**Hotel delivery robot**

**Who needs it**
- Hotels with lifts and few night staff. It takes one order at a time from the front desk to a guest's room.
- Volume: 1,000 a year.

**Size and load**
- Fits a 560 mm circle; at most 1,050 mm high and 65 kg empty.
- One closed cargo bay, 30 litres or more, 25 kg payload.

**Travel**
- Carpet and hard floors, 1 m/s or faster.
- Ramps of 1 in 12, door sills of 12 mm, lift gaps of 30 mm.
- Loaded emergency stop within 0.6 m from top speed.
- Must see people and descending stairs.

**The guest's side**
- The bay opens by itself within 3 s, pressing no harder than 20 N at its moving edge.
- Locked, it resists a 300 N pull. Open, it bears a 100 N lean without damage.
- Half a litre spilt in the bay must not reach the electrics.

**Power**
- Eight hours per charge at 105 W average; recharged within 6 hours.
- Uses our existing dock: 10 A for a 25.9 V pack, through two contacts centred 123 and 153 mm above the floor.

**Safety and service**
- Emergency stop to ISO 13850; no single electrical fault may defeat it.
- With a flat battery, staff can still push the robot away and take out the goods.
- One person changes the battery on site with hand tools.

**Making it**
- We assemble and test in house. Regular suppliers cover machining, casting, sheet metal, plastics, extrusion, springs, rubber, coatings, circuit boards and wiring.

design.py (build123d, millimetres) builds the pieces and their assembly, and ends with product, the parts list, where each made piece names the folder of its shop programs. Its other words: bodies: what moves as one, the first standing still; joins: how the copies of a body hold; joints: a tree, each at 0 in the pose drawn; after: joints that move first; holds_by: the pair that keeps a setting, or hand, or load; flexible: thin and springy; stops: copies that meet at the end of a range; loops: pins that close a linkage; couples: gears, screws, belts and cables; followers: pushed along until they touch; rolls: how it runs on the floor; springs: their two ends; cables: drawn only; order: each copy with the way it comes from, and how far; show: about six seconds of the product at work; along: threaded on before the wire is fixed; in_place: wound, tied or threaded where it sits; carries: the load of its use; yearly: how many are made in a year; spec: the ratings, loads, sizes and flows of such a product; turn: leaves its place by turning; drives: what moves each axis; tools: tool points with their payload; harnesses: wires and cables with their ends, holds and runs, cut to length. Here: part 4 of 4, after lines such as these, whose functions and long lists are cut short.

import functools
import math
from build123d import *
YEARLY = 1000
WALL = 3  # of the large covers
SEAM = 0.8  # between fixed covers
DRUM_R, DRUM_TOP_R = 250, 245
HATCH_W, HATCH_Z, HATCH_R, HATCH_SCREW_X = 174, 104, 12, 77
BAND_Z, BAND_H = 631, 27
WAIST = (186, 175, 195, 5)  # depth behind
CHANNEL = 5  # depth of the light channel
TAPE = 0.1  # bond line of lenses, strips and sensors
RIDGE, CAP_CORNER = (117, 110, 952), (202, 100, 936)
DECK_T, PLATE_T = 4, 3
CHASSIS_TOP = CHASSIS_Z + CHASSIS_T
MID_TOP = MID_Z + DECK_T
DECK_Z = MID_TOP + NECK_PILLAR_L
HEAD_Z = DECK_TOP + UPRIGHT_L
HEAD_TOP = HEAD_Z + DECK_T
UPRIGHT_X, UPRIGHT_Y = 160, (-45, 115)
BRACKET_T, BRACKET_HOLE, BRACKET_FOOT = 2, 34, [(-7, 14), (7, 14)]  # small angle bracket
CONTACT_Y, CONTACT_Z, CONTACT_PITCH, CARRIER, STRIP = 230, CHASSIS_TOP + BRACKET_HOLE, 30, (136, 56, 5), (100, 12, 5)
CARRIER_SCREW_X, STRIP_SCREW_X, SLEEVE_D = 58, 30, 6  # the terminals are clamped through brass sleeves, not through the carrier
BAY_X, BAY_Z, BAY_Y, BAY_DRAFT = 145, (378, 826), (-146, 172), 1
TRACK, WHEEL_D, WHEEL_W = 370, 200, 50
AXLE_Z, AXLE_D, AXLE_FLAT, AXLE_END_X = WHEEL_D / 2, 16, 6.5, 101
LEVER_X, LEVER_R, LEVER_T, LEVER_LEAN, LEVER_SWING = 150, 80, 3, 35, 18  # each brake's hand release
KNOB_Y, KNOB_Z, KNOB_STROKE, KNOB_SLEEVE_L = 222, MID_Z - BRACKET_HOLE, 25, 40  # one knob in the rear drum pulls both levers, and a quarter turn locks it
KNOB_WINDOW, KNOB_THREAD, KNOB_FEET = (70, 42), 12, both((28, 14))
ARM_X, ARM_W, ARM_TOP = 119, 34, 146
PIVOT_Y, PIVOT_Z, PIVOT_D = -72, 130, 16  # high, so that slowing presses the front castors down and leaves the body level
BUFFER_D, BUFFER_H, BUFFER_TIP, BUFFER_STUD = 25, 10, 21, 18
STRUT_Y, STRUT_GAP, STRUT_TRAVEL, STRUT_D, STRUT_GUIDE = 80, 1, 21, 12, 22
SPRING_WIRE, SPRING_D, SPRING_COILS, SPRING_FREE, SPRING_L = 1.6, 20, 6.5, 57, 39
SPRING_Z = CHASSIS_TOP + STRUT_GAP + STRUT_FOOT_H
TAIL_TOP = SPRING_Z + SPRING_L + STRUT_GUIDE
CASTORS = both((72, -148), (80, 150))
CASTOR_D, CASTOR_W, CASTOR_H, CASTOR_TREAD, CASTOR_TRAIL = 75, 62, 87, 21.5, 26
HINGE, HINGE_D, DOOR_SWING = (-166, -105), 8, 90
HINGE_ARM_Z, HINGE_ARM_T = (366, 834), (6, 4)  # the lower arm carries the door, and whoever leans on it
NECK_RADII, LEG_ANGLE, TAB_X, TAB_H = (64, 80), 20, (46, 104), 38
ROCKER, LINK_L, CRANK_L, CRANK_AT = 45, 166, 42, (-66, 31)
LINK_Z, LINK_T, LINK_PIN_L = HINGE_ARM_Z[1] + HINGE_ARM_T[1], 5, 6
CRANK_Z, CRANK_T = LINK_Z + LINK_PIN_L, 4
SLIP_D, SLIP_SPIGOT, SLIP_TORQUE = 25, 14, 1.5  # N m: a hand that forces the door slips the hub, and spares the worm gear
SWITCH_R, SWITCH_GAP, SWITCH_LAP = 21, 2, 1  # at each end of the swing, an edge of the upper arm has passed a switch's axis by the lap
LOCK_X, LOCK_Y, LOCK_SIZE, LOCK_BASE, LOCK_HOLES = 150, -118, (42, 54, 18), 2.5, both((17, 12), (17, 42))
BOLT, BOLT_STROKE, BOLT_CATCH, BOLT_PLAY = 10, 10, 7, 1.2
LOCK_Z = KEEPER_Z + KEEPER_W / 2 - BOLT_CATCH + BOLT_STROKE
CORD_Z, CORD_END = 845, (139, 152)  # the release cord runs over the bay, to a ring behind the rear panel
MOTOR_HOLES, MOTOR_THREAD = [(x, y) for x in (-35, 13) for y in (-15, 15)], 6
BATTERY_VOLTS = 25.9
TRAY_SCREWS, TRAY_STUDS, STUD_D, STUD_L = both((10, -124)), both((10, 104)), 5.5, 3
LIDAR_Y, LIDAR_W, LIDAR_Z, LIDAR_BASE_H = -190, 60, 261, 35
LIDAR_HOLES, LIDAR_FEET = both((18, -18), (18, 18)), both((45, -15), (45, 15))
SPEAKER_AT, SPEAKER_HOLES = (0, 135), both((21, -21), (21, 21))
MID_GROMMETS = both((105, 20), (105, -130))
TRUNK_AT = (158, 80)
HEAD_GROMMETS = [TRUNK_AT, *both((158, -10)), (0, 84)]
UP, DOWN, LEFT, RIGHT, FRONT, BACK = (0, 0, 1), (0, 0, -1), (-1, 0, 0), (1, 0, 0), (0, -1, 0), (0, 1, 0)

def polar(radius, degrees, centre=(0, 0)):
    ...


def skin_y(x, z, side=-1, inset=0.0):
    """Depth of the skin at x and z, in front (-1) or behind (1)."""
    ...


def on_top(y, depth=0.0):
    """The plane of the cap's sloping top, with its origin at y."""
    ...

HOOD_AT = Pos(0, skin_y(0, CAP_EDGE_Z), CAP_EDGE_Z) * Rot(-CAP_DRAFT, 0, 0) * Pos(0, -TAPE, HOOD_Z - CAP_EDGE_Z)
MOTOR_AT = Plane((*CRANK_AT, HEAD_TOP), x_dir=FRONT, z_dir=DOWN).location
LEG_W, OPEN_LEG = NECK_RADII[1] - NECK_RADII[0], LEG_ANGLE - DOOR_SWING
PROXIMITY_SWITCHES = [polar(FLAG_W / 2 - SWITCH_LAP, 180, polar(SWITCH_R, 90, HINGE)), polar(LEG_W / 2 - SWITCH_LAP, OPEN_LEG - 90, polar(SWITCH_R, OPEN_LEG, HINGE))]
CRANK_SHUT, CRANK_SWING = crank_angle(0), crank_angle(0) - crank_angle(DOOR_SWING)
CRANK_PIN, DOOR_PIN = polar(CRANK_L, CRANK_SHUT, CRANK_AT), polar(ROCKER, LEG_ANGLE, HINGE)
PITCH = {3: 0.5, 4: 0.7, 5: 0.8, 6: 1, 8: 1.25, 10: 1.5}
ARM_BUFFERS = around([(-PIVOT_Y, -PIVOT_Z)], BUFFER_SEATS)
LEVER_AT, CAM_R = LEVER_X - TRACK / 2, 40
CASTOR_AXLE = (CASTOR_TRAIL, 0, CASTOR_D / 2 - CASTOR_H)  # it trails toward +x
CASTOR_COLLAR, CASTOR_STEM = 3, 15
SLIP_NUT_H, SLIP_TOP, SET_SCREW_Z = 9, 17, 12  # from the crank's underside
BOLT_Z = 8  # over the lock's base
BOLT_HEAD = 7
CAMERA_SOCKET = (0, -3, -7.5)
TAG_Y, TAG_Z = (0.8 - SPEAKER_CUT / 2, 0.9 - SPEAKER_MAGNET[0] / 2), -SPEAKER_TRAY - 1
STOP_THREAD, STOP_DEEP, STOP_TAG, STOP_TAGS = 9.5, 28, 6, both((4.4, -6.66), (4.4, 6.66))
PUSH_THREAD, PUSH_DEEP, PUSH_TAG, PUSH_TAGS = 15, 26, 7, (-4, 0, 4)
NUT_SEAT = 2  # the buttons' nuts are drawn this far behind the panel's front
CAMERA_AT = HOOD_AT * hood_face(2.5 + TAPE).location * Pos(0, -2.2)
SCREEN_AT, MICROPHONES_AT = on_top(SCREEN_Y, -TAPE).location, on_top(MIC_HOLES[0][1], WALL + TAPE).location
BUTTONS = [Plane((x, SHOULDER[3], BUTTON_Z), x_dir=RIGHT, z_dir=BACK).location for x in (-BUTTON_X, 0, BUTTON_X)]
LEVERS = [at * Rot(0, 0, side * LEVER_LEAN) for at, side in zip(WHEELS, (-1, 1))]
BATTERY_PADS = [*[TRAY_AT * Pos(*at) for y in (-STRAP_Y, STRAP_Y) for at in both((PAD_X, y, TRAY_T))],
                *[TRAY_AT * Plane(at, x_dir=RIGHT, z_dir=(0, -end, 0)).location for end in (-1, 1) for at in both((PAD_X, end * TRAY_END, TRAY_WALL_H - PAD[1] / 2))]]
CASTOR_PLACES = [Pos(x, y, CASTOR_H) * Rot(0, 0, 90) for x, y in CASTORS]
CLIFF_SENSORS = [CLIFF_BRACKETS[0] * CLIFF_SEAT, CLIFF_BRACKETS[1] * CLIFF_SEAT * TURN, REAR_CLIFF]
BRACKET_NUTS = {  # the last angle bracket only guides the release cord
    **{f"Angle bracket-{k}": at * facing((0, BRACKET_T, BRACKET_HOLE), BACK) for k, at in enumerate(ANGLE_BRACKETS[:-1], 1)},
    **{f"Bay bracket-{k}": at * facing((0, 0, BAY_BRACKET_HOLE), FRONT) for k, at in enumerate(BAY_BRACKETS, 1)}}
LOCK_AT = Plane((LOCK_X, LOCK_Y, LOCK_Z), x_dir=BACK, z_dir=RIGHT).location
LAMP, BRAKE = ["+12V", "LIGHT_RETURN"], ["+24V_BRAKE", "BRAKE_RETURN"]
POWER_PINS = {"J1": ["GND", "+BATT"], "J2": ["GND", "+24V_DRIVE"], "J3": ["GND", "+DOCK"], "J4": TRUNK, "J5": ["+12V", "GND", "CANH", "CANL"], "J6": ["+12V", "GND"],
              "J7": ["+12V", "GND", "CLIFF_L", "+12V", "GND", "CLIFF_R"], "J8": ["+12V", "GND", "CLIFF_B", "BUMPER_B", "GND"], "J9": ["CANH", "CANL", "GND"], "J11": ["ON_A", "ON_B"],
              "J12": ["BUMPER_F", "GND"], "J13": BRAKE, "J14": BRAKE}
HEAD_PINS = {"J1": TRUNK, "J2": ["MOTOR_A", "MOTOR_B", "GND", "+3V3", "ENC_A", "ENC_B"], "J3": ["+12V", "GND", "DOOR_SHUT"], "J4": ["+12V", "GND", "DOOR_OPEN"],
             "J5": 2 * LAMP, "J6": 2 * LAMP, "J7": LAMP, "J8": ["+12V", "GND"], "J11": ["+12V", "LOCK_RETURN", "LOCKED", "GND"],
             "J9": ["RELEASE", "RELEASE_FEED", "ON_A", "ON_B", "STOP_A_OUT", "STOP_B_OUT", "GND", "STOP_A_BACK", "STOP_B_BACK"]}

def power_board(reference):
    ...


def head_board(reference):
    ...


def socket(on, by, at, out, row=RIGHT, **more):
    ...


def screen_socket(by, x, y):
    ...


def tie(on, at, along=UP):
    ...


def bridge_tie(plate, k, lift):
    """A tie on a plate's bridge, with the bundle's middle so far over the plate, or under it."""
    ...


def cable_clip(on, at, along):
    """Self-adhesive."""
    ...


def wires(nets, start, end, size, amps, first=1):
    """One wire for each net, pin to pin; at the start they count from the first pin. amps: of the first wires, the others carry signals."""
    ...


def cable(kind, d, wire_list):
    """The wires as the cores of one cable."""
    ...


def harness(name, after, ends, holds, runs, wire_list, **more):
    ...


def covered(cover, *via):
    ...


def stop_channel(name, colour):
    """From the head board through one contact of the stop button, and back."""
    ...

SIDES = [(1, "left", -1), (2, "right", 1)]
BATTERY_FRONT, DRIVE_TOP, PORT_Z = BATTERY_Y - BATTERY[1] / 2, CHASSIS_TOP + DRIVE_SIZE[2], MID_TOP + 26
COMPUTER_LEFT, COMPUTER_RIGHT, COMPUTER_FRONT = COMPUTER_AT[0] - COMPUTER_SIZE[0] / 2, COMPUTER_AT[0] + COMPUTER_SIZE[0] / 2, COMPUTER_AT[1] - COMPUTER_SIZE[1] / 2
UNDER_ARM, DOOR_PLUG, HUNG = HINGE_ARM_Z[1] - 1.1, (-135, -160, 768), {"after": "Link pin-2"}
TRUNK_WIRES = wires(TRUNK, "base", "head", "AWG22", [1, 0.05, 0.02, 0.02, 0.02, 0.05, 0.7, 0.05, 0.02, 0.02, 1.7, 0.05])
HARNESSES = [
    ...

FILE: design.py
    harness("Charging", "Board screw-4",
            {"minus": socket("Terminal screw-2", "ring M4", (-STRIP_SCREW_X, CONTACT_Y, CONTACT_Z - CONTACT_PITCH / 2), (0.7, 0, 0.7), FRONT),
             "plus": socket("Terminal screw-4", "ring M4", (-STRIP_SCREW_X, CONTACT_Y, CONTACT_Z + CONTACT_PITCH / 2), (-0.7, 0, 0.7), FRONT), "board": power_board("J3")},
            {"y": {"at": (-72, 208, 195), "along": (-0.4, -0.3, 0.9)}, "t1": bridge_tie("middle", 2, -3), "t2": bridge_tie("middle", 3, -3)},
            [["plus", 55, "y", 75, "t1", 92, "t2", 150, (-102, 36, 226), (-103, 20, 241), (-76, -2, 288), "board"], ["minus", 120, (-10, 210, 155), (-42, 200, 170), "y"]],
            wires(["GND"], "board", "minus", "AWG16 silicone", [10]) + wires(["+DOCK"], "board", "plus", "AWG16 silicone", [10], 2)),
    harness("Computer", "Board screw-4",
            {"board": power_board("J5"), "computer": socket("Navigation computer-1", "JST XH 4", (COMPUTER_LEFT, 115, PORT_Z), LEFT, BACK)}, {},
            [covered("twisted", "board", 105, (-62, 68, 285), (-88, 98, 275), "computer")],
            wires(POWER_PINS["J5"], "board", "computer", "AWG22", [2.1, 2.1])),
    harness("Lidar supply", "Board screw-4",
            {"board": power_board("J6"), "lidar": socket("Lidar base-1", "JST XH 2", (14, LIDAR_Y + LIDAR_W / 2, LIDAR_Z + 13), BACK)},
            {"g": cable_clip("Middle deck-1", (20, -105, MID_TOP + 1.4), FRONT)},
            [["board", 140, (28, -22, 286), (24, -62, 280), "g", 70, "lidar"]], wires(POWER_PINS["J6"], "board", "lidar", "AWG24", [0.25, 0.25])),
    harness("Lidar data", "Board screw-4",
            {"lidar": socket("Lidar base-1", "RJ45", (-8, LIDAR_Y + LIDAR_W / 2, LIDAR_Z + 13), BACK), "computer": socket("Navigation computer-1", "RJ45", (-8, COMPUTER_FRONT, PORT_Z), FRONT)},
            {"t": {**bridge_tie("deck", 0, -2.1), "after": "Neck screw-8"}},
            [["lidar", 85, (-8, -103, 300), "t", 165, (-8, 0, 305), "computer"]], [], cables=[{"kind": "Cat6", "d": 3.8, "from": "lidar", "to": "computer"}]),
    harness("Trunk", "Upright screw-8",
            {"base": power_board("J4"), "head": head_board("J1"),
             "lan": socket("Navigation computer-1", "RJ45", (COMPUTER_RIGHT, 126, PORT_Z), RIGHT, BACK), "screen": screen_socket("RJ45", 45, -25),
             "usb": socket("Navigation computer-1", "USB-A", (COMPUTER_RIGHT, 102, PORT_Z), RIGHT, BACK), "camera": socket("Depth camera-1", "USB-C", (CAMERA_AT * Pos(CAMERA_SOCKET)).position, BACK)},
            {"y": {"at": (125, 94, 280), "along": (0.9, -0.2, 0.4)}, **{f"t{k}": tie("Upright-4", (UPRIGHT_X, UPRIGHT_Y[1] - 12, z)) for k, z in enumerate((390, 530, 670, 810))},
             "t4": bridge_tie("head", 0, 5.5), "t5": bridge_tie("head", 1, 2.2)},
            [["base", 115, (60, 68, 292), "y"], ["lan", 67, "y"], ["usb", 55, "y"],
             covered("braid", "y", 135, (*TRUNK_AT, DECK_Z), "t0", 141, "t1", 141, "t2", 141, "t3", 125, (160, 83, HEAD_Z), (146, 62, 878), "t4"),
             ["t4", 125, (112, -10, 885), (82, -27, 905), "head"], ["t4", 120, (108, 20, 875), (70, 24, 877), "screen"], ["t4", 145, (118, -50, 874), "t5", 150, (40, -135, 876), "camera"]],
            [wire for wire in TRUNK_WIRES if "CAN" not in wire[0]],
            cables=[cable("2x0.22 twisted pair cable", 3, [wire for wire in TRUNK_WIRES if "CAN" in wire[0]]),
                    {"kind": "Cat6", "d": 3.8, "from": "lan", "to": "screen"}, {"kind": "USB cable", "d": 3.5, "from": "usb", "to": "camera", "amps": 0.4}]),
    harness("Door motor", "Board screw-8",
            {"board": head_board("J2"), "motor": socket("Door motor-1", "JST PH 6", (MOTOR_AT * Pos(-104, 0, -16.5)).position, BACK)}, {"t": bridge_tie("head", 2, 1.8)},
            [["motor", 130, (-52, 152, 880), (-37, 125, 875), "t", 115, (-5, -12, 895), "board"]], wires(HEAD_PINS["J2"], "board", "motor", "AWG26", [0.7, 0.7])),
    harness("Door switches", "Link pin-2",
            {**{name: socket(f"Proximity switch-{k}", "lead", (*PROXIMITY_SWITCHES[k - 1], LINK_Z + SWITCH_GAP + 40), UP, pitch=1) for k, name in enumerate(("shut", "open"), 1)},
             "a": {**head_board("J3"), "keyed": "red housing"}, "b": {**head_board("J4"), "keyed": "white housing"}}, {"t": bridge_tie("head", 3, 1.8)},
            [["shut", 115, (-145, -78, 895), "t", 85, (-25, -68, 895), "a"], ["open", 120, (-138, -120, 895), "t"], ["t", 85, (-25, -81, 895), "b"]],
            wires(HEAD_PINS["J3"], "a", "shut", "AWG26", []) + wires(HEAD_PINS["J4"], "b", "open", "AWG26", [])),
    harness("Door lock", "Hanger screw-2",
            {"lock": socket("Door lock-1", "lead", (LOCK_AT * Pos(9, LOCK_SIZE[1], BOLT_Z)).position, UP, pitch=1.5), "board": head_board("J11")}, {"t": bridge_tie("head", 8, 2)},
            [["lock", 135, (157, -111, 860), (135, -116, 878), "t", 85, (72, -114, 872), (56, -102, 896), "board"]], wires(HEAD_PINS["J11"], "board", "lock", "AWG24", [0.6, 0.6])),
    harness("Door light", "Door LED strip-1",
            {"strip": socket("Door LED strip-1", "lead", (0, CHANNEL - TAPE - WAIST[1], BAND_Z), BACK, pitch=2), "plug": socket("Door-1", "JST SM 2", DOOR_PLUG, DOWN, mates="Door light feed.plug")},
            {f"g{k}": cable_clip("Door-1", (x, skin_y(x, z, -1, WALL + 1.1), z), (-0.8, 0, 0.6)) for k, (x, z) in enumerate(((-50, 705), (-115, 728)), 1)},
            [["strip", 100, (-8, -161, 650), (-24, -162, 680), "g1", 75, "g2", 40, "plug"]], wires(LAMP, "plug", "strip", "AWG26 flex", [0.25, 0.25])),
    # laid on the bare frame; once the door hangs, it is tied to the hinge arm and plugged beside the door plate, with the door open
    harness("Door light feed", "Upright screw-8",
            {"plug": socket("Door-1", "JST SM 2", DOOR_PLUG, UP, mates="Door light.plug", **HUNG), "board": head_board("J7")},
            {"t1": {**tie("Upper hinge arm-1", (*polar(72, -15, HINGE), UNDER_ARM), (*polar(1, 75), 0)), **HUNG},
             "t2": {**tie("Upper hinge arm-1", (*polar(28, LEG_ANGLE, HINGE), UNDER_ARM), (*polar(-1, LEG_ANGLE), 0)), **HUNG},
             "t3": tie("Upright-1", (-UPRIGHT_X, UPRIGHT_Y[0] - 9, 815)), "t4": bridge_tie("head", 7, 1.3)},
            [["plug", 100, (-129, -157, 818), (-112, -146, 831), "t1", 82, (*polar(62, 15, HINGE), UNDER_ARM), "t2", 115, (-156, -80, 785), "t3",
              150, (-143, -55, 840), (-140, -36, 850), (-154, -14, 863), "t4", 145, (-10, -92, 900), "board"]],
            wires(LAMP, "board", "plug", "AWG26 flex", [0.25, 0.25])),
    harness("Rear buttons", "Rear screw-4",
            {**{name: socket(f"{name.title()} button-1", "solder", (BUTTONS[k] * Pos(PUSH_TAGS[0] / 2, 0, -PUSH_DEEP - PUSH_TAG)).position, FRONT, pitch=PUSH_TAGS[2]) for name, k in (("power", 0), ("release", 2))},
             **{name: socket("Emergency stop button contacts-1", "solder", (BUTTONS[1] * Pos(x, 0, -STOP_DEEP - STOP_TAG)).position, FRONT, UP, pitch=2 * y) for name, (x, y) in zip(("stop a", "stop b"), STOP_TAGS[2:])},
             "board": head_board("J9")},
            {"g": cable_clip("Rear panel-1", (72, skin_y(72, 878, 1, WALL + 2.4), 878), RIGHT), "t": bridge_tie("head", 6, 2.4)},
            # each stop channel has a sleeve of its own up to the clip; behind that is slack to draw the panel back 100, and reach the release ring
            [["t", 115, (38, -10, 895), "board"], covered("sleeve", "g", 235, (108, 165, 880), (88, 130, 900), (56, 140, 905), (40, 108, 882), "t"),
             ["power", 150, (-25, 144, 886), (30, 178, 878), "g"], ["release", 105, (36, 146, 890), (32, 172, 880), "g"],
             *[covered("sleeve", name, 115, (16, 146, 888), (36, 180, 879), "g") for name in ("stop a", "stop b")]],
            [*wires(HEAD_PINS["J9"][:2], "board", "release", "AWG26", []), *wires(HEAD_PINS["J9"][2:4], "board", "power", "AWG26", [], 3),
             *stop_channel("A", "violet"), *stop_channel("B", "grey")]),
    harness("Screen supply", "Rear screw-4", {"board": head_board("J8"), "screen": screen_socket("JST XH 2", 10, 0)}, {},
            [["board", 140, (20, -10, 900), (12, 30, 885), "screen"]], wires(HEAD_PINS["J8"], "board", "screen", "AWG24", [0.9, 0.9])),
    harness("Loudspeaker", "Rear screw-4",
            {"speaker": socket("Speaker terminals-1", "solder", (SPEAKER_AT[0], SPEAKER_AT[1] + TAG_Y[0], HEAD_TOP + TAG_Z - 0.25), FRONT, pitch=6), "screen": screen_socket("JST PH 2", -15, 0)}, {},
            [["speaker", 145, (0, 86, 862), (-10, 68, 890), "screen"]], wires(["SPEAKER_P", "SPEAKER_N"], "screen", "speaker", "AWG26", [0.8, 0.8])),
    harness("Microphones", "Microphone array-1",
            {"array": socket("Microphone array-1", "JST GH 4", (MICROPHONES_AT * Pos(-5, 55, -3)).position, -on_top(0).z_dir), "screen": screen_socket("JST GH 4", -25, -25)}, {},
            [covered("twisted", "array", 85, (-18, 0, 903), "screen")], wires(["+5V", "USB_N", "USB_P", "GND"], "screen", "array", "AWG28", [])),
]


# ---------------------------------------------------------------- product
def made(material, finish, *names):
    return {name: {"folder": name.lower().replace(" ", "_"), "material": material, "finish": finish} for name in names}


def standard(part, *names):
    return {name: {"bought": part} for name in names}


def unit(sold_as, material, finish, grams, *threads):
    return {"bought": sold_as, "material": material, "finish": finish, "grams": grams, **({"threads": list(threads)} if threads else {})}


def thread(male, d, at, z0, z1, pitch=None):
    return {"male": male, "d": d, "pitch": pitch or PITCH[d], "from": [*at, z0], "to": [*at, z1]}


def copies(name, first, last=None):
    return [f"{name}-{k}" for k in range(first, (last or first) + 1)]


def put(what, way=UP, travel=40):
    return {"put": [what] if isinstance(what, str) else what, "from": list(way), "travel": travel}


def hub_fixed(k):
    return [f"{name}-{k}" for name in ("Hub stator", "Hub winding", "Hub encoder", "Hub brake")]


def hub_turning(k):
    return [f"{name}-{k}" for name in ("Hub rotor", "Hub yoke", "Hub magnet ring", "Hub cover", "Hub brake disc", "Tyre")] + copies("Hub bearing", 2 * k - 1, 2 * k)


def arm_angle(seat):
    """The swing arm's angle when the rim of the buffer on this seat meets the chassis."""
    y, z = seat
    reach, rise = abs(y) + BUFFER_TIP / 2 - 1.2, z - BUFFER_H
    angle = math.degrees(math.atan2(rise, reach) - math.asin((CHASSIS_TOP - PIVOT_Z) / math.hypot(reach, rise)))
    return round(math.copysign(angle, -y), 2)


def bracket_steps(name, first, last, way=UP):
    """Each bracket gets its clinch nut on the press, and is then screwed to its plate."""
    steps = []
    for bracket in copies(name, first, last):
        nut = f"Bracket nut-{list(BRACKET_NUTS).index(bracket) + 1}"
        steps += [{"group": f"{bracket} with nut", "steps": [{"put": [bracket]}, put(nut, Plane(BRACKET_NUTS[bracket]).z_dir)]}, put(f"@{bracket} with nut", way)]
    return steps


def arm_steps(k, side, x):
    return [
        {"group": f"{side} rocker", "steps": [
            {"put": [f"Swing arm-{k}"]}, put(f"Arm bush-{2 * k - 1}", LEFT), put(f"Arm bush-{2 * k}", RIGHT), *[put([f"Buffer-{n}", f"Buffer stud-{n}"], DOWN) for n in (2 * k - 1, 2 * k)],
            put(f"Strut spring-{k}", DOWN), put(f"Strut plunger-{k}", DOWN, 80), put(f"Strut clip-{k}", BACK),
            put(f"Castor plate-{k}", DOWN, 80), put(copies("Castor plate screw", 4 * k - 3, 4 * k), DOWN)]},
        put(f"@{side} rocker", UP, 100), put(f"Pivot pin-{k}", (x, 0, 0), 90), put(copies("Pivot clip", 2 * k - 1, 2 * k))]


def wheel_steps(k, side, x):
    return [put([*hub_fixed(k), f"Hub brake lever-{k}", *hub_turning(k)], (x, 0, 0), 160), put(f"Axle cap-{k}", DOWN), put(copies("Axle screw", 4 * k - 3, 4 * k), DOWN)]


def brake_cables(k, side, x):
    """The wire from the lever to the knob, and its sheath from the brake's stop, over the strut, to the knob's sleeve."""
    lever = [f"{side} brake lever", list((LEVERS[k - 1] * Pos(0, LEVER_R, LEVER_AT)).position), (0, *polar(1, LEVER_LEAN / 2))]
    sheath = [[f"{side} arm", [x * LEVER_X, 0, AXLE_Z + LEVER_R], BACK], ["frame", [x * 76, 112, KNOB_Z + 3], (-0.9 * x, 0.44, 0)], ["frame", [x * 2.5, KNOB_Y - KNOB_SLEEVE_L, KNOB_Z], BACK]]
    return [{"d": 1.5, "finish": "stainless steel", "through": [lever, *sheath, ["brake knob", [x * 2.5, KNOB_Y - KNOB_SLEEVE_L + 4, KNOB_Z], BACK]]},
            {"d": 4.5, "finish": "black plastic", "through": sheath}]


def castor_steps(k):
    """The nut on its stem is tightened against the plate from below."""
    return [{"group": f"castor {k}", "steps": [{"put": [f"Castor {part}-{k}" for part in ("stem", "hood", "left wheel", "right wheel")]}, put(f"Castor nut-{k}"), put(f"Castor washer-{k}")]}, put(f"@castor {k}", DOWN)]


def cliff_steps(k, side, x):
    way = Plane(CLIFF_SENSORS[k - 1]).z_dir
    return [{"group": f"{side} cliff sensor", "steps": [{"put": [f"Cliff bracket-{k}"]}, put(f"Cliff sensor-{k}", way), put(copies("Sensor screw", 2 * k - 1, 2 * k), way)]}, put(f"@{side} cliff sensor", DOWN)]


def shell_steps(k, side, x):
    name, out, inward = side.title(), (x, 0, 0), (-x, 0, 0)
    return [
        {"group": f"{side} flank", "steps": [{"put": [f"{name} shell-1"]}, put(f"Flank LED strip-{k}", out, 90), put(f"{name} band lens-1", out, 90), put(f"Pod LED strip-{k}", out)]},
        put(f"Grip rail-{k}", out), put(copies("Grip rail screw", 4 * k - 3, 4 * k), out),
        {"put": [f"@{side} flank"], "path": [[0, 0, 7], [120 * x, 0, 0]]}, put(copies("Shell screw", 4 * k - 3, 4 * k), inward),
        put(f"{name} pod-1", out, 60), {"put": copies("Pod screw", 4 * k - 3, 4 * k), "path": [[-60 * x, 0, 0], [0, -250, 0]]}, put(f"Pod lens-{k}", out, 60)]


HUB_MOTOR = "8 inch brushless hub servo motor 24 V 250 W, 7 N m, direct drive, encoder 4096, with spring-applied brake 6 N m 13 W, hand release lever and microswitch"
BRAKE_KNOB = f"twist-lock pull knob with twin Bowden cables, stroke {KNOB_STROKE}, bush M12 x 1"
BUFFER = "rubber foot with stud 25 x 10, M6 x 18, 28 kg"
CASTOR = "twin-wheel castor 75, M10 x 15, 75 kg"
GEAR_MOTOR = "worm gear motor 24 V 10 rpm, 3.5 N m, 58 x 40, shaft 8 mm, with Hall encoder and suppression capacitors"
LIDAR = "2D lidar scanner 270 degrees, 25 m, 12 V 3 W, Ethernet"
SLIP_HUB = f"friction slip hub 25 x 26, bore 8, with linings and disc springs, set to {SLIP_TORQUE} N m"
LOCK = "solenoid cabinet lock 12 V 0.6 A, 54 x 42 x 18, sprung bevelled bolt with release eye and bolt switch, stroke 10, holds 500 N"
SPEAKER = "full-range loudspeaker 52 x 52 x 32, 4 ohm, 5 W"
STOP_BUTTON = "emergency stop button 16 mm, 30 mm head, twist release, 2 NC"
PUSH_BUTTONS = {"Power button": "panel push button 16 mm, latching, flush, 3 A", "Release button": "panel push button 16 mm, momentary, flush, 3 A"}
BUTTON_TRAVEL = {"Power button": 2.5, "Emergency stop button": 4, "Release button": 2.5}
ROLLERS = [(f"castor {k} {side} wheel", f"Castor {side} wheel-{k}", k) for k in range(1, 5) for side in ("left", "right")]
ON_ARM = {"Swing arm": 1, "Axle cap": 1, "Arm bush": 2, "Axle screw": 4, "Buffer": 2, "Buffer stud": 2, "Strut spring": 1, "Castor plate": 1, "Castor plate screw": 4, "Castor stem": 1, "Castor nut": 1, "Castor washer": 1}
WHITE, GREY, OPAL, COATED = "#f0eeec plastic", "#85878a plastic", "#fffdf0 plastic", "black paint"

product = {
    "name": "Hotel delivery robot",
    "yearly": YEARLY,
    "pieces": {
        **made("ABS", WHITE, "Front drum", "Rear drum", "Battery hatch", "Slot tray", "Collar", "Sill", "Left shell", "Right shell", "Rear panel", "Door", "Left pod", "Right pod"),
        **made("ABS", "#c9cbcd plastic", "Cargo liner", "Cargo lip"),
        **made("PC-ABS", GREY, "Cap", "Camera hood"),
        **made("PC", OPAL, "Left band lens", "Right band lens", "Door lens", "Badge bezel"),
        **made("acrylic", OPAL, "Pod lens"),
        **made("acrylic", "#12a57a plastic", "Badge"),
        "Bumper band": {"folder": "bumper_band", "material": "aluminium 5052-H32", "finish": "aluminium", "flexible": True},
        **made("aluminium 5052-H32", "aluminium", "Door plate", "Grip rail"),
        **made("mild steel S235", COATED, "Chassis", "Castor plate", "Middle deck", "Body deck"),
        **made("mild steel S235", "zinc steel", "Angle bracket", "Bay bracket", "Lidar bracket", "Cliff bracket", "Battery tray", "Floor bearer", "Lock hanger", "Rod flag", "Knob bracket"),
        **made("structural steel S355", "zinc steel", "Lower hinge arm", "Upper hinge arm", "Keeper"),  # the cold-forming grade S355MC (EN 10149-2), for bends of one thickness
        **made("steel C45", "zinc steel", "Hinge rod"),
        **made("stainless steel 304", "stainless steel", "Door crank"),
        **made("free-cutting steel 11SMnPb30", "zinc steel", "Pillar", "Neck pillar", "Hinge post", "Door stop", "Cap post"),
        **made("stainless steel 303", "stainless steel", "Pivot pin"),
        **made("aluminium 6061-T6", "aluminium", "Swing arm", "Axle cap", "Pivot bracket", "Top plate"),
        **made("aluminium 6063-T6", "aluminium", "Upright"),
        **made("acetal (POM)", "black plastic", "Door link", "Contact carrier"),
        **made("foam", "black foam", "Battery pad", "Deck kerb"),
        **made("brass C260", "nickel", "Charging strip"),
        **made("FR4", "green", "Power board", "Head board"),
        **made("acetal (POM)", "black plastic", "Strut plunger"),
        **made("spring steel", "zinc steel", "Strut spring"),
        "Hub stator": unit(HUB_MOTOR, "steel", "steel", 1400),
        "Hub winding": unit(HUB_MOTOR, "copper", "copper", 480),
        "Hub encoder": unit(HUB_MOTOR, "FR4", "green plastic", 15),
        "Hub rotor": unit(HUB_MOTOR, "aluminium", "black paint", 355),
        "Hub yoke": unit(HUB_MOTOR, "steel", "steel", 370),
        "Hub magnet ring": unit(HUB_MOTOR, "neodymium", "nickel", 280),
        "Hub cover": unit(HUB_MOTOR, "aluminium", "black paint", 170),
        "Hub brake": unit(HUB_MOTOR, "steel", "zinc steel", 950),
        "Hub brake lever": unit(HUB_MOTOR, "steel", "zinc steel", 60),
        "Hub brake disc": unit(HUB_MOTOR, "steel", "blackened steel", 60),
        "Hub bearing": unit(HUB_MOTOR, "steel", "steel", 40),
        "Tyre": unit(HUB_MOTOR, "rubber", "black rubber", 760),
        "Brake knob sleeve": unit(BRAKE_KNOB, "zinc steel", "zinc steel", 27, thread(True, KNOB_THREAD, (0, 0), 0, -14, 1)),
        "Brake knob": unit(BRAKE_KNOB, "pa6", "black plastic", 18),
        "Buffer": unit(BUFFER, "rubber", "black rubber", 4),
        "Buffer stud": unit(BUFFER, "zinc steel", "zinc steel", 9.9, thread(True, 6, (0, 0), 0, BUFFER_STUD)),
        "Castor stem": unit(CASTOR, "zinc steel", "zinc steel", 35.2, thread(True, 10, (0, 0), 0, CASTOR_STEM)),
        "Castor hood": unit(CASTOR, "pa6", "black plastic", 66.6),
        "Castor left wheel": unit(CASTOR, "pa6", "grey plastic", 50.8),
        "Castor right wheel": unit(CASTOR, "pa6", "grey plastic", 50.8),
        "Door motor": unit(GEAR_MOTOR, "zinc alloy", "zinc alloy", 400, *[thread(False, 4, at, 0, -MOTOR_THREAD) for at in MOTOR_HOLES]),
        "Door motor shaft": unit(GEAR_MOTOR, "steel", "steel", 19),
        "Slip hub": unit(SLIP_HUB, "steel", "blackened steel", 53, thread(True, SLIP_SPIGOT, (0, 0), 0, -SLIP_NUT_H, 1),
                         {"male": False, "d": 4, "pitch": PITCH[4], "from": [-SLIP_D / 2, 0, SET_SCREW_Z], "to": [-4, 0, SET_SCREW_Z]}),
        "Slip hub nut": unit(SLIP_HUB, "steel", "blackened steel", 16, thread(False, SLIP_SPIGOT, (0, 0), 0, -SLIP_NUT_H, 1)),
        "Door lock": unit(LOCK, "zinc steel", "zinc steel", 110),
        "Lock bolt": unit(LOCK, "steel", "nickel", 24),
        "Battery": unit("lithium-ion battery pack 7S14P 25.9 V 42 Ah with BMS protection, thermistor, switch input and pull handle", "pvc", "#2358b0 plastic", 5000),
        "Battery strap": {**unit("hook-and-loop webbing strap 25 x 550, 500 N", "woven fabric", "black fabric", 12), "flexible": True},
        "Tray stud": unit(f"slotted pan head shoulder screw DIN 923 M4 x {STUD_L}, with nylon patch lock", "zinc steel", "zinc steel", 2, thread(True, 4, (0, 0), 0, -6)),
        "Hatch plug": unit("push-in silicone screw cover 9 x 6", "silicone", WHITE, 0.4),
        "Servo drive": unit("dual hub servo driver 24 V, 2 x 15 A, 30 A peak, CANopen", "aluminium", "black paint", 430),
        "Navigation computer": unit("fanless navigation computer with six-axis IMU, 12 V 25 W", "aluminium", "dark grey paint", 750),
        "Lidar base": unit(LIDAR, "aluminium", "black paint", 150, *[thread(False, 3, at, 0, 6) for at in LIDAR_HOLES]),
        "Lidar head": unit(LIDAR, "pc", "black plastic", 30),
        "Cliff sensor": unit("time-of-flight cliff sensor 12 V 0.2 W, range 1.2 m, 100 Hz, NPN output", "abs", "black plastic", 8),
        "Docking camera": unit("wide-angle time-of-flight camera module, USB, 5 V 1.5 W", "aluminium", "black paint", 35),
        "Bumper switch": unit("self-adhesive ribbon switch 14 x 2 x 770, 24 V 20 mA, with 8k2 end resistor and socket", "pvc", "black plastic", 35),
        "Depth camera": unit("stereo depth camera module, USB, 5 V 2 W", "aluminium", "black paint", 28),
        "Touch screen": unit("7 inch Android touch screen computer with Wi-Fi, 4G, antennas and audio amplifier, 12 V 10 W", "glass", "#16181d plastic", 420),
        "Microphone array": unit("five-microphone array module, USB, 5 V 0.5 W", "FR4", "green plastic", 12),
        "Loudspeaker": unit(SPEAKER, "zinc steel", "zinc steel", 67),
        "Speaker magnet": unit(SPEAKER, "hard ferrite", "black ferrite", 37),
        "Speaker cone": {**unit(SPEAKER, "paper", "black paper", 1.4), "flexible": True},
        "Speaker terminals": unit(SPEAKER, "tinned brass on fibre board", "tin", 0.4),
        "Flank LED strip": unit("self-adhesive LED strip 12 V 3 W, 10 x 320, with socket", "FR4", "white plastic", 8),
        "Door LED strip": unit("self-adhesive LED strip 12 V 3 W, 10 x 300, with leads", "FR4", "white plastic", 7),
        "Pod LED strip": unit("self-adhesive LED strip 12 V 0.6 W, 10 x 50, with socket", "FR4", "white plastic", 2),
        "Proximity switch": unit("inductive proximity switch M8 x 40, 3 mm, NPN, 12 V", "nickel brass", "nickel", 14, thread(True, 8, (0, 0), 0, 38, 1)),
        "Emergency stop button": unit(STOP_BUTTON, "pa6", "yellow plastic", 5, thread(True, 16, (0, 0), -STOP_THREAD, -0.5, 1)),
        "Emergency stop button head": unit(STOP_BUTTON, "pa6", "red plastic", 6),
        "Emergency stop button nut": unit(STOP_BUTTON, "pa6", "grey plastic", 1.5, thread(False, 16, (0, 0), -NUT_SEAT - 3.9, -NUT_SEAT, 1)),
        "Emergency stop button contacts": unit(STOP_BUTTON, "pa6", "grey plastic", 5),
        **{name: unit(sold_as, "stainless steel 304", "stainless steel", 13.7, thread(True, 16, (0, 0), 0, -PUSH_THREAD, 1)) for name, sold_as in PUSH_BUTTONS.items()},
        **{f"{name} head": unit(sold_as, "stainless steel 304", "stainless steel", 2.3) for name, sold_as in PUSH_BUTTONS.items()},
        **{f"{name} nut": unit(sold_as, "nickel brass", "nickel", 2.4, thread(False, 16, (0, 0), -NUT_SEAT, -NUT_SEAT - 3, 1)) for name, sold_as in PUSH_BUTTONS.items()},
        "Arm bush": unit("flanged plain bush 16 x 18 x 12, flange 24, plastic", "filled pa6 with solid lubricant", "dark grey plastic", 1.2),
        **{name: unit("flanged plain bush 8 x 10 x 5.5, flange 15, plastic", "filled pa6 with solid lubricant", "dark grey plastic", 0.37) for name in ("Hinge bush", "Cord bush")},
        "Release ring": unit("split key ring 25, inside 21, wire 2 x 1.4, 6.5 kg", "spring steel, nickel plated", "nickel", 2.8),
        "Link pin": unit("shoulder screw 5 x 6, M4 x 5, 12.9, with nylon patch lock", "alloy steel 12.9", "blackened steel", 3.2, thread(True, 4, (0, 0), 0, -5)),
        "Terminal sleeve": unit("plain brass spacer 6 x 4.3 x 5", "brass", "nickel", 0.6),
        "Grommet": {**unit("rubber grommet for a 30 mm hole, 30 x 24, 4 mm panel", "rubber", "black rubber", 4.7), "flexible": True},
        **standard("ISO4762 M8x20 with nylon patch lock", "Pillar screw", "Neck screw"),
        **standard("ISO4762 M6x30 with nylon patch lock", "Axle screw"),
        **standard("ISO4762 M6x16 with nylon patch lock", "Upright screw", "Door stop screw"),
        **standard("ISO4762 M8x16 with nylon patch lock", "Hinge post screw"),
        **standard("ISO4762 M6x20 with nylon patch lock", "Pivot bracket screw", "Castor plate screw"),
        **standard("ISO4762 M6x12 with nylon patch lock", "Tray screw"),
        "Hatch screw": {"bought": "ISO7380 M4x8 A2 with nylon patch lock", "finish": "stainless steel"},
        **standard("ISO7380 M4x8 with nylon patch lock", "Knob bracket screw", "Bracket screw", "Drive screw", "Lidar bracket screw", "Computer screw", "Drum screw",
                   "Bay bracket screw", "Motor screw", "Liner screw", "Bearer screw", "Hanger screw", "Rear screw", "Cliff bracket screw", "Grip rail screw", "Flag screw"),
        **standard("ISO7380 M4x10 with nylon patch lock", "Terminal screw", "Carrier screw", "Cap screw", "Keeper screw"),
        **standard("ISO7380 M4x12 with nylon patch lock", "Hinge screw"),
        **standard("ISO7380 M3x6 with nylon patch lock", "Sensor screw", "Lidar screw", "Board screw", "Speaker screw", "Lock screw"),
        **standard("TAPPING 4.2x32", "Collar screw", "Shell screw"),
        **standard("TAPPING 4.2x19", "Pod screw"),
        **standard("TAPPING 3.5x13", "Sill screw", "Door screw", "Hood screw"),
        **standard("ISO4026 M4x8 with nylon patch lock", "Crank set screw"),
        **standard("ISO4035 M8x1", "Switch nut"),
        **standard("ISO4035 M10", "Castor nut"),
        **standard("ISO7089 M10", "Castor washer"),
        **standard("ISO4035 M12x1", "Brake knob nut"),
        **standard("DIN6799 12", "Pivot clip"),
        **standard("DIN6799 9", "Strut clip"),
        **standard("DIN6799 6", "Hinge clip"),
        **standard("CLINCH M4", "Clinch nut", "Bracket nut"),
        **standard("STANDOFF M3x10", "Board standoff"),
        **standard("FOOT 12x10", "Door bumper"),
    },

    "bodies": {
        "frame": ["Chassis-1"],
        **{f"{side} arm": [*[copy for name, each in ON_ARM.items() for copy in copies(name, each * (k - 1) + 1, each * k)], *hub_fixed(k)] for k, side, x in SIDES},
        **{f"{side} wheel": hub_turning(k) for k, side, x in SIDES},  # the bearings' inner rings stand with the axle
        **{f"{side} strut": [f"Strut plunger-{k}", f"Strut clip-{k}"] for k, side, x in SIDES},
        **{f"{side} brake lever": [f"Hub brake lever-{k}"] for k, side, x in SIDES},
        "brake knob": ["Brake knob-1"],
        **{f"castor {k}": [f"Castor hood-{k}"] for k in range(1, 5)},
        **{name: [copy] for name, copy, k in ROLLERS},
        "door": ["Door-1", "Door plate-1", "Lower hinge arm-1", "Upper hinge arm-1", "Door LED strip-1", "Badge bezel-1", "Badge-1", "Link pin-2", "Keeper-1", *copies("Keeper screw", 1, 2),
                 *copies("Door lens", 1, 2), *copies("Hinge bush", 1, 2), *copies("Clinch nut", 1, 6), *copies("Hinge screw", 1, 4), *copies("Door screw", 1, 6)],
        "crank": ["Door crank-1", "Slip hub-1", "Slip hub nut-1", "Door motor shaft-1", "Crank set screw-1", "Link pin-1"],  # when forced, the crank turns on its hub
        "link": ["Door link-1"],
        "bolt": ["Lock bolt-1"],
        **{name.lower(): [f"{name} head-1"] for name in BUTTON_TRAVEL},
    },
    "joins": [
        *[[f"Arm bush-{k}", f"Swing arm-{(k + 1) // 2}", "press"] for k in range(1, 5)],
        # standoffs and nuts are clinched: the sheet flows into a groove of each
        *[[f"Board standoff-{k}", "Middle deck-1" if k < 5 else "Top plate-1", "press"] for k in range(1, 9)],
        *[[nut, "Door plate-1", "press"] for nut in copies("Clinch nut", 1, 6)],
        *[[f"Bracket nut-{k}", bracket, "press"] for k, bracket in enumerate(BRACKET_NUTS, 1)],
        *[[f"Grommet-{k}", plate, "snap"] for k, plate in enumerate(["Middle deck-1"] * len(MID_GROMMETS) + ["Body deck-1"] + ["Top plate-1"] * len(HEAD_GROMMETS), 1)],  # folded into the hole
        ["Hinge bush-1", "Lower hinge arm-1", "press"], ["Hinge bush-2", "Upper hinge arm-1", "press"], ["Cord bush-1", "Lock hanger-1", "press"],
        ["Cargo lip-1", "Cargo liner-1", "glue"],  # solvent cement, all along its edge
        *[[strap, "Battery tray-1", "tie"] for strap in copies("Battery strap", 1, 2)],
        *[[plug, "Battery hatch-1", "press"] for plug in copies("Hatch plug", 1, 2)],
        ["Bumper band-1", "Front drum-1", "snap"], ["Bumper band-2", "Rear drum-1", "snap"],
        # acrylic adhesive tape, or the piece's own adhesive back
        *[[piece, f"{side.title()} shell-1", "glue"] for k, side, x in SIDES for piece in (f"Flank LED strip-{k}", f"Pod LED strip-{k}", f"{side.title()} band lens-1")],
        *[[f"Pod lens-{k}", f"{side.title()} pod-1", "glue"] for k, side, x in SIDES],
        *[[piece, "Door-1", "glue"] for piece in ("Door LED strip-1", "Door lens-1", "Door lens-2", "Badge bezel-1")],
        *[[piece, "Cargo liner-1", "glue"] for piece in copies("Door bumper", 1, 2)],
        *[[f"Bumper switch-{k}", piece, "glue"] for k, drum in enumerate(("Front drum-1", "Rear drum-1"), 1) for piece in (drum, f"Bumper band-{k}")],
        *[[piece, "Battery tray-1", "glue"] for piece in copies("Battery pad", 1, len(BATTERY_PADS))],
        ["Badge-1", "Badge bezel-1", "glue"], ["Deck kerb-1", "Body deck-1", "glue"],
        ["Depth camera-1", "Camera hood-1", "glue"], ["Microphone array-1", "Cap-1", "glue"], ["Touch screen-1", "Cap-1", "glue"],
    ],
    "joints": [
        # "load": the floor sets each rocker. A tyre carries about 110 N empty and 145 N loaded, and more under thrust; the wheel drops and rises 8.5. Sills are taken at 0.5 m/s
        *[{"name": f"{side} suspension", "type": "hinge", "on": "frame", "moves": f"{side} arm", "at": [x * ARM_X, PIVOT_Y, PIVOT_Z], "axis": RIGHT, "range": sorted(map(arm_angle, ARM_BUFFERS)), "holds_by": "load"} for k, side, x in SIDES],
        *[{"name": f"{side} wheel", "type": "hinge", "on": f"{side} arm", "moves": f"{side} wheel", "at": [x * TRACK / 2, 0, AXLE_Z], "axis": RIGHT} for k, side, x in SIDES],
        *[{"name": f"{side} strut", "type": "slide", "on": f"{side} arm", "moves": f"{side} strut", "at": [x * ARM_X, STRUT_Y, TAIL_TOP - STRUT_GUIDE / 2], "axis": UP, "range": [0, STRUT_TRAVEL]} for k, side, x in SIDES],
        # the knob is also twisted, to lock it
        {"name": "brake knob", "type": "slide", "on": "frame", "moves": "brake knob", "at": [0, KNOB_Y, KNOB_Z], "axis": BACK, "range": [0, KNOB_STROKE], "holds_by": ["Brake knob-1", "Brake knob sleeve-1"]},
        *[{"name": f"{side} brake lever", "type": "hinge", "on": f"{side} arm", "moves": f"{side} brake lever", "at": [x * LEVER_X, 0, AXLE_Z], "axis": LEFT, "range": [0, LEVER_SWING]} for k, side, x in SIDES],
        *[{"name": f"castor swivel {k}", "type": "hinge", "on": on, "moves": f"castor {k}", "at": [*CASTORS[k - 1], CASTOR_H - 20], "axis": UP} for k, on in enumerate(("left arm", "right arm", "frame", "frame"), 1)],
        *[{"name": name, "type": "hinge", "on": f"castor {k}", "moves": name, "at": list((CASTOR_PLACES[k - 1] * Pos(CASTOR_AXLE)).position), "axis": RIGHT} for name, copy, k in ROLLERS],
        # the stop button's head is also twisted, to let it go
        *[{"name": name.lower(), "type": "slide", "on": "frame", "moves": name.lower(), "at": list(at.position), "axis": FRONT, "range": [0, travel]} for (name, travel), at in zip(BUTTON_TRAVEL.items(), BUTTONS)],
        {"name": "door lock", "type": "slide", "on": "frame", "moves": "bolt", "at": [LOCK_X + BOLT_Z, LOCK_Y, LOCK_Z + BOLT], "axis": UP, "range": [0, BOLT_STROKE]},
        # only opening waits for the bolt: a door that is pushed shut lifts it by its bevel
        {"name": "door crank", "type": "hinge", "on": "frame", "moves": "crank", "at": [*CRANK_AT, HEAD_TOP], "axis": DOWN, "range": [0, round(CRANK_SWING, 2)], "after": {"door lock": BOLT_STROKE}},
        {"name": "door link", "type": "hinge", "on": "crank", "moves": "link", "at": [*CRANK_PIN, CRANK_Z - 3], "axis": DOWN},
        {"name": "door", "type": "hinge", "on": "frame", "moves": "door", "at": [*HINGE, HINGE_ARM_Z[1]], "axis": DOWN, "range": [0, DOOR_SWING], "after": {"door lock": BOLT_STROKE}},
    ],
    "loops": [{"between": ["link", "door"], "at": [*DOOR_PIN, CRANK_Z - 3], "axis": DOWN}],
    "couples": [{"follows": f"{side} brake lever", "drive": "brake knob", "ratio": LEVER_SWING / KNOB_STROKE, "cable": True} for k, side, x in SIDES],
    "followers": [{"joint": f"{side} strut", "between": [f"Strut plunger-{k}", "Chassis-1"], "toward": -1} for k, side, x in SIDES],
    "springs": [{"copy": f"Strut spring-{k}", "from": [f"{side} strut", [x * ARM_X, STRUT_Y, SPRING_Z]], "to": [f"{side} arm", [x * ARM_X, STRUT_Y, SPRING_Z + SPRING_L]]} for k, side, x in SIDES],
    "cables": [*[one for side in SIDES for one in brake_cables(*side)], {"d": 1.5, "finish": "red plastic", "through": [  # the lock's release cord
        ["bolt", [LOCK_X + BOLT_Z, LOCK_Y, LOCK_Z + LOCK_SIZE[1] + BOLT_HEAD], UP], ["frame", [LOCK_X - PLATE_T / 2, LOCK_Y, CORD_Z], LEFT],
        ["frame", [CORD_END[0], LOCK_Y + 20, CORD_Z], BACK], ["frame", [CORD_END[0], CORD_END[1] + 1, HEAD_Z - BRACKET_HOLE], BACK]]}],
    "stops": [
        *[{"joint": f"{side} suspension", "at": arm_angle(seat), "between": [f"Buffer-{n}", "Chassis-1"]} for k, side, x in SIDES for n, seat in enumerate(ARM_BUFFERS, 2 * k - 1)],
        *[{"joint": f"{side} strut", "at": at, "between": [f"Strut {name}-{k}", f"Swing arm-{k}"]} for k, side, x in SIDES for name, at in (("clip", 0), ("plunger", STRUT_TRAVEL))],
        {"joint": "door", "at": 0, "between": ["Door plate-1", "Door bumper-2"]},
        {"joint": "door", "at": DOOR_SWING, "between": ["Lower hinge arm-1", "Door stop-1"]},
        {"joint": "door", "at": DOOR_SWING, "between": ["Upper hinge arm-1", "Door stop-2"]},
    ],
    # it also steers and turns on the spot, by running its wheels at unlike speeds
    "rolls": {"along": FRONT, "wheels": [*[[f"{side} wheel", f"Tyre-{k}"] for k, side, x in SIDES], *[[name, copy] for name, copy, k in ROLLERS]]},
    "drives": [
        *[{"joint": f"{side} wheel", "by": [f"Hub stator-{k}", f"Hub magnet ring-{k}"], "rated": 7, "peak": 18, "speed": 690, "brake": True} for k, side, x in SIDES],
        {"joint": "door crank", "by": ["Door motor-1", "Door motor shaft-1"], "rated": SLIP_TORQUE, "peak": SLIP_TORQUE, "speed": 50},  # what the slip hub passes of the motor's 3.5 N m
        {"joint": "door lock", "by": ["Door lock-1", "Lock bolt-1"], "rated": 3, "peak": 5, "speed": 100},
    ],
    "tools": [{"on": "Cargo liner-1", "at": [0, 0, BAY_Z[0] + 6], "payload_kg": 25}],
    "carries": [{"on": ["Cargo liner-1"], "newtons": 250}],
    "harnesses": HARNESSES,
    "order": [
        {"put": ["Chassis-1"]},
        put(copies("Pillar", 1, 4)), put(copies("Pillar screw", 1, 4), DOWN),
        put(copies("Tray stud", 1, 2)), put(copies("Pivot bracket", 1, 2)), put(copies("Pivot bracket screw", 1, 8), DOWN),
        *[step for side in SIDES for step in arm_steps(*side)],
        *[step for side in SIDES for step in wheel_steps(*side)],
        *[step for k in range(1, 5) for step in castor_steps(k)],
        *bracket_steps("Angle bracket", 1, 2), put(copies("Bracket screw", 1, 4)),
        put("Servo drive-1"), put(copies("Drive screw", 1, 4)), put("Cliff sensor-3", DOWN), put(copies("Sensor screw", 5, 6), DOWN),
        {"group": "contacts", "steps": [{"put": ["Contact carrier-1"]}, put(copies("Charging strip", 1, 2), BACK), put(copies("Terminal sleeve", 1, 4), FRONT), put(copies("Terminal screw", 1, 4), FRONT)]},
        put("@contacts", BACK), put(copies("Carrier screw", 1, 2), BACK),
        {"group": "battery", "steps": [
            {"put": ["Battery tray-1"]}, put(copies("Battery pad", 1, 4)), put(copies("Battery pad", 5, 6), BACK), put(copies("Battery pad", 7, 8), FRONT), put("Battery-1"),
            {"put": copies("Battery strap", 1, 2), "in_place": "threaded"}]},
        {"put": ["@battery"], "path": [[0, -14, 0], [0, 0, 1], [0, -340, 0]]}, put(copies("Tray screw", 1, 2)),
        {"group": "lidar", "steps": [{"put": ["Lidar bracket-1"]}, put(["Lidar base-1", "Lidar head-1"]), put(copies("Lidar screw", 1, 4), DOWN)]},
        {"group": "middle deck", "steps": [
            {"put": ["Middle deck-1"]}, put(copies("Board standoff", 1, 4), DOWN), put(copies("Grommet", 1, 4)),
            put(copies("Neck pillar", 1, 4)), put(copies("Neck screw", 1, 4), DOWN), *bracket_steps("Angle bracket", 3, 4), put(copies("Bracket screw", 5, 8)),
            put("Knob bracket-1", DOWN), put(copies("Knob bracket screw", 1, 2), DOWN), put(["Brake knob sleeve-1", "Brake knob-1"], BACK, 60), put("Brake knob nut-1", FRONT, 50),
            put("@lidar", DOWN, 100), put(copies("Lidar bracket screw", 1, 4), DOWN)]},
        put("@middle deck"), put(copies("Pillar screw", 5, 8)), put("Docking camera-1"), put(copies("Sensor screw", 7, 8)),
        put("Navigation computer-1"), put(copies("Computer screw", 1, 4)), put("Power board-1"), put(copies("Board screw", 1, 4)),
        put("Front drum-1", FRONT, 260), put("Rear drum-1", BACK, 260), put(copies("Drum screw", 1, 8), DOWN, 220), put(copies("Drum screw", 9, 16), DOWN, 75),
        *[put(f"{name}-{k}", way, 260) for k, way in enumerate((FRONT, BACK), 1) for name in ("Bumper switch", "Bumper band")],
        put("Slot tray-1", UP, 60), put("Collar-1"),
        {"group": "upper frame", "steps": [
            {"put": ["Body deck-1"]}, put("Grommet-5"), put(copies("Upright", 1, 4)), put(copies("Upright screw", 1, 4), DOWN), put("Hinge post-1"), put("Hinge post screw-1", DOWN),
            put("Door stop-1"), put("Door stop screw-1", DOWN),
            *bracket_steps("Angle bracket", 5, 8), put(copies("Bracket screw", 9, 16)), *bracket_steps("Bay bracket", 1, 2), put(copies("Bay bracket screw", 1, 4)),
            *[step for side in SIDES for step in cliff_steps(*side)], put(copies("Cliff bracket screw", 1, 4), DOWN),
            put("Deck kerb-1"), put("Floor bearer-1"), put(copies("Bearer screw", 1, 4)), put("Sill-1"), put(copies("Sill screw", 1, 2), DOWN)]},
        put("@upper frame"), put(copies("Neck screw", 5, 8)), put(copies("Collar screw", 1, 4)),
        {"group": "crank", "steps": [{"put": ["Slip hub-1"]}, put("Door crank-1", DOWN), put("Slip hub nut-1", DOWN)]},
        {"group": "head", "steps": [
            {"put": ["Top plate-1"]}, put(copies("Board standoff", 5, 8), DOWN), put(copies("Grommet", 6, 9)),
            *bracket_steps("Angle bracket", 9, 10, DOWN), put("Angle bracket-11", DOWN), put(copies("Bracket screw", 17, 22), DOWN), *bracket_steps("Bay bracket", 3, 4, DOWN), put(copies("Bay bracket screw", 5, 8), DOWN),
            put(copies("Cap post", 1, 4)), put(copies("Cap screw", 1, 4), DOWN), put(copies("Proximity switch", 1, 2)), put(copies("Switch nut", 1, 2)),
            put(["Door motor-1", "Door motor shaft-1"]), put(copies("Motor screw", 1, 4), DOWN), put("Door stop-2", DOWN), put("Door stop screw-2"),
            put("@crank", DOWN), put("Crank set screw-1", (*polar(-1, CRANK_SHUT), 0), 15), put("Door link-1", DOWN), put("Link pin-1", DOWN),
            put(["Loudspeaker-1", "Speaker magnet-1", "Speaker cone-1", "Speaker terminals-1"]), put(copies("Speaker screw", 1, 4)), put("Head board-1"), put(copies("Board screw", 5, 8))]},
        put("@head", UP, 90), put(copies("Upright screw", 5, 8)), put("Release ring-1", BACK),
        *[step for side in SIDES for step in shell_steps(*side)],
        put("Cargo liner-1", FRONT, 420), put(copies("Liner screw", 1, 6), FRONT), put(copies("Door bumper", 1, 2), FRONT), put("Cargo lip-1", FRONT),
        {"group": "door frame", "steps": [
            {"put": ["Door plate-1"]}, put(copies("Clinch nut", 1, 6), FRONT), put(["Lower hinge arm-1", "Upper hinge arm-1"], BACK),
            put(copies("Hinge screw", 1, 4), BACK), put("Hinge bush-1", DOWN), put("Hinge bush-2"), put("Keeper-1", BACK), put(copies("Keeper screw", 1, 2), BACK)]},
        {"group": "door", "steps": [
            {"put": ["Door-1"]}, put("Door LED strip-1", FRONT, 90), put(copies("Door lens", 1, 2), FRONT, 90), put("Badge bezel-1", FRONT), put("Badge-1", FRONT),
            put("@door frame", BACK), put(copies("Door screw", 1, 6), BACK)]},
        {"put": ["@door"], "turn": {"at": [*HINGE, 0], "axis": DOWN, "angle": 15}, "path": [[0, -8, 0], [18, -8, 0], [0, -200, 0]]},
        {"group": "hinge rod", "steps": [{"put": ["Hinge rod-1"]}, put("Rod flag-1"), put("Flag screw-1")]},
        put("@hinge rod", UP, 520), put("Flag screw-2"), put("Hinge clip-1", (*polar(1, OPEN_LEG), 0)), put("Link pin-2"),  # the clip slides in along the arm of the open door
        {"group": "lock", "steps": [{"put": ["Lock hanger-1"]}, put(["Door lock-1", "Lock bolt-1"], RIGHT), put(copies("Lock screw", 1, 4), RIGHT), put("Cord bush-1", RIGHT)]},
        put("@lock", UP, 200), put(copies("Hanger screw", 1, 2)),
        {"group": "rear panel", "steps": [
            {"put": ["Rear panel-1"]}, *[put([f"{name}-1", f"{name} head-1"], BACK) for name in BUTTON_TRAVEL],
            put([f"{name} nut-1" for name in BUTTON_TRAVEL], FRONT), put("Emergency stop button contacts-1", FRONT)]},
        put("@rear panel", BACK, 100), put(copies("Rear screw", 1, 4), BACK),
        {"group": "camera", "steps": [{"put": ["Camera hood-1"]}, put("Depth camera-1", BACK)]},
        {"group": "cap", "steps": [{"put": ["Cap-1"]}, put("@camera", FRONT), put(copies("Hood screw", 1, 2), tuple(Plane(HOOD_AT).y_dir)), put("Microphone array-1", DOWN, 90)]},
        put("@cap", UP, 110), put(copies("Cap screw", 5, 8), UP, 60), put("Touch screen-1", UP, 40),
        {"put": ["Battery hatch-1"], "turn": {"at": [0, WALL - DRUM_R, HATCH_Z - SEAM], "axis": RIGHT, "angle": 10}, "path": [[0, 0, 9], [0, -60, 0]]}, put(copies("Hatch screw", 1, 2), FRONT),
        put(copies("Hatch plug", 1, 2), FRONT),
    ],
    "show": [
        {"move": {"roll": 600}, "seconds": 1.5},
        {"light": True, "seconds": 0.3},
        {"move": {"door lock": BOLT_STROKE}, "seconds": 0.2},
        {"move": {"door crank": round(CRANK_SWING, 2)}, "seconds": 2.2},
        {"move": {"door crank": 0}, "seconds": 2.2},
        {"move": {"door lock": 0}, "seconds": 0.2},
        {"move": {"roll": 900}, "seconds": 1},
    ],
    "spec": {"size": [2 * DRUM_R, 2 * DRUM_R, RIDGE[2]], "grams": 55000, "volts": BATTERY_VOLTS, "watts": 105, "run_hours": 8},
}
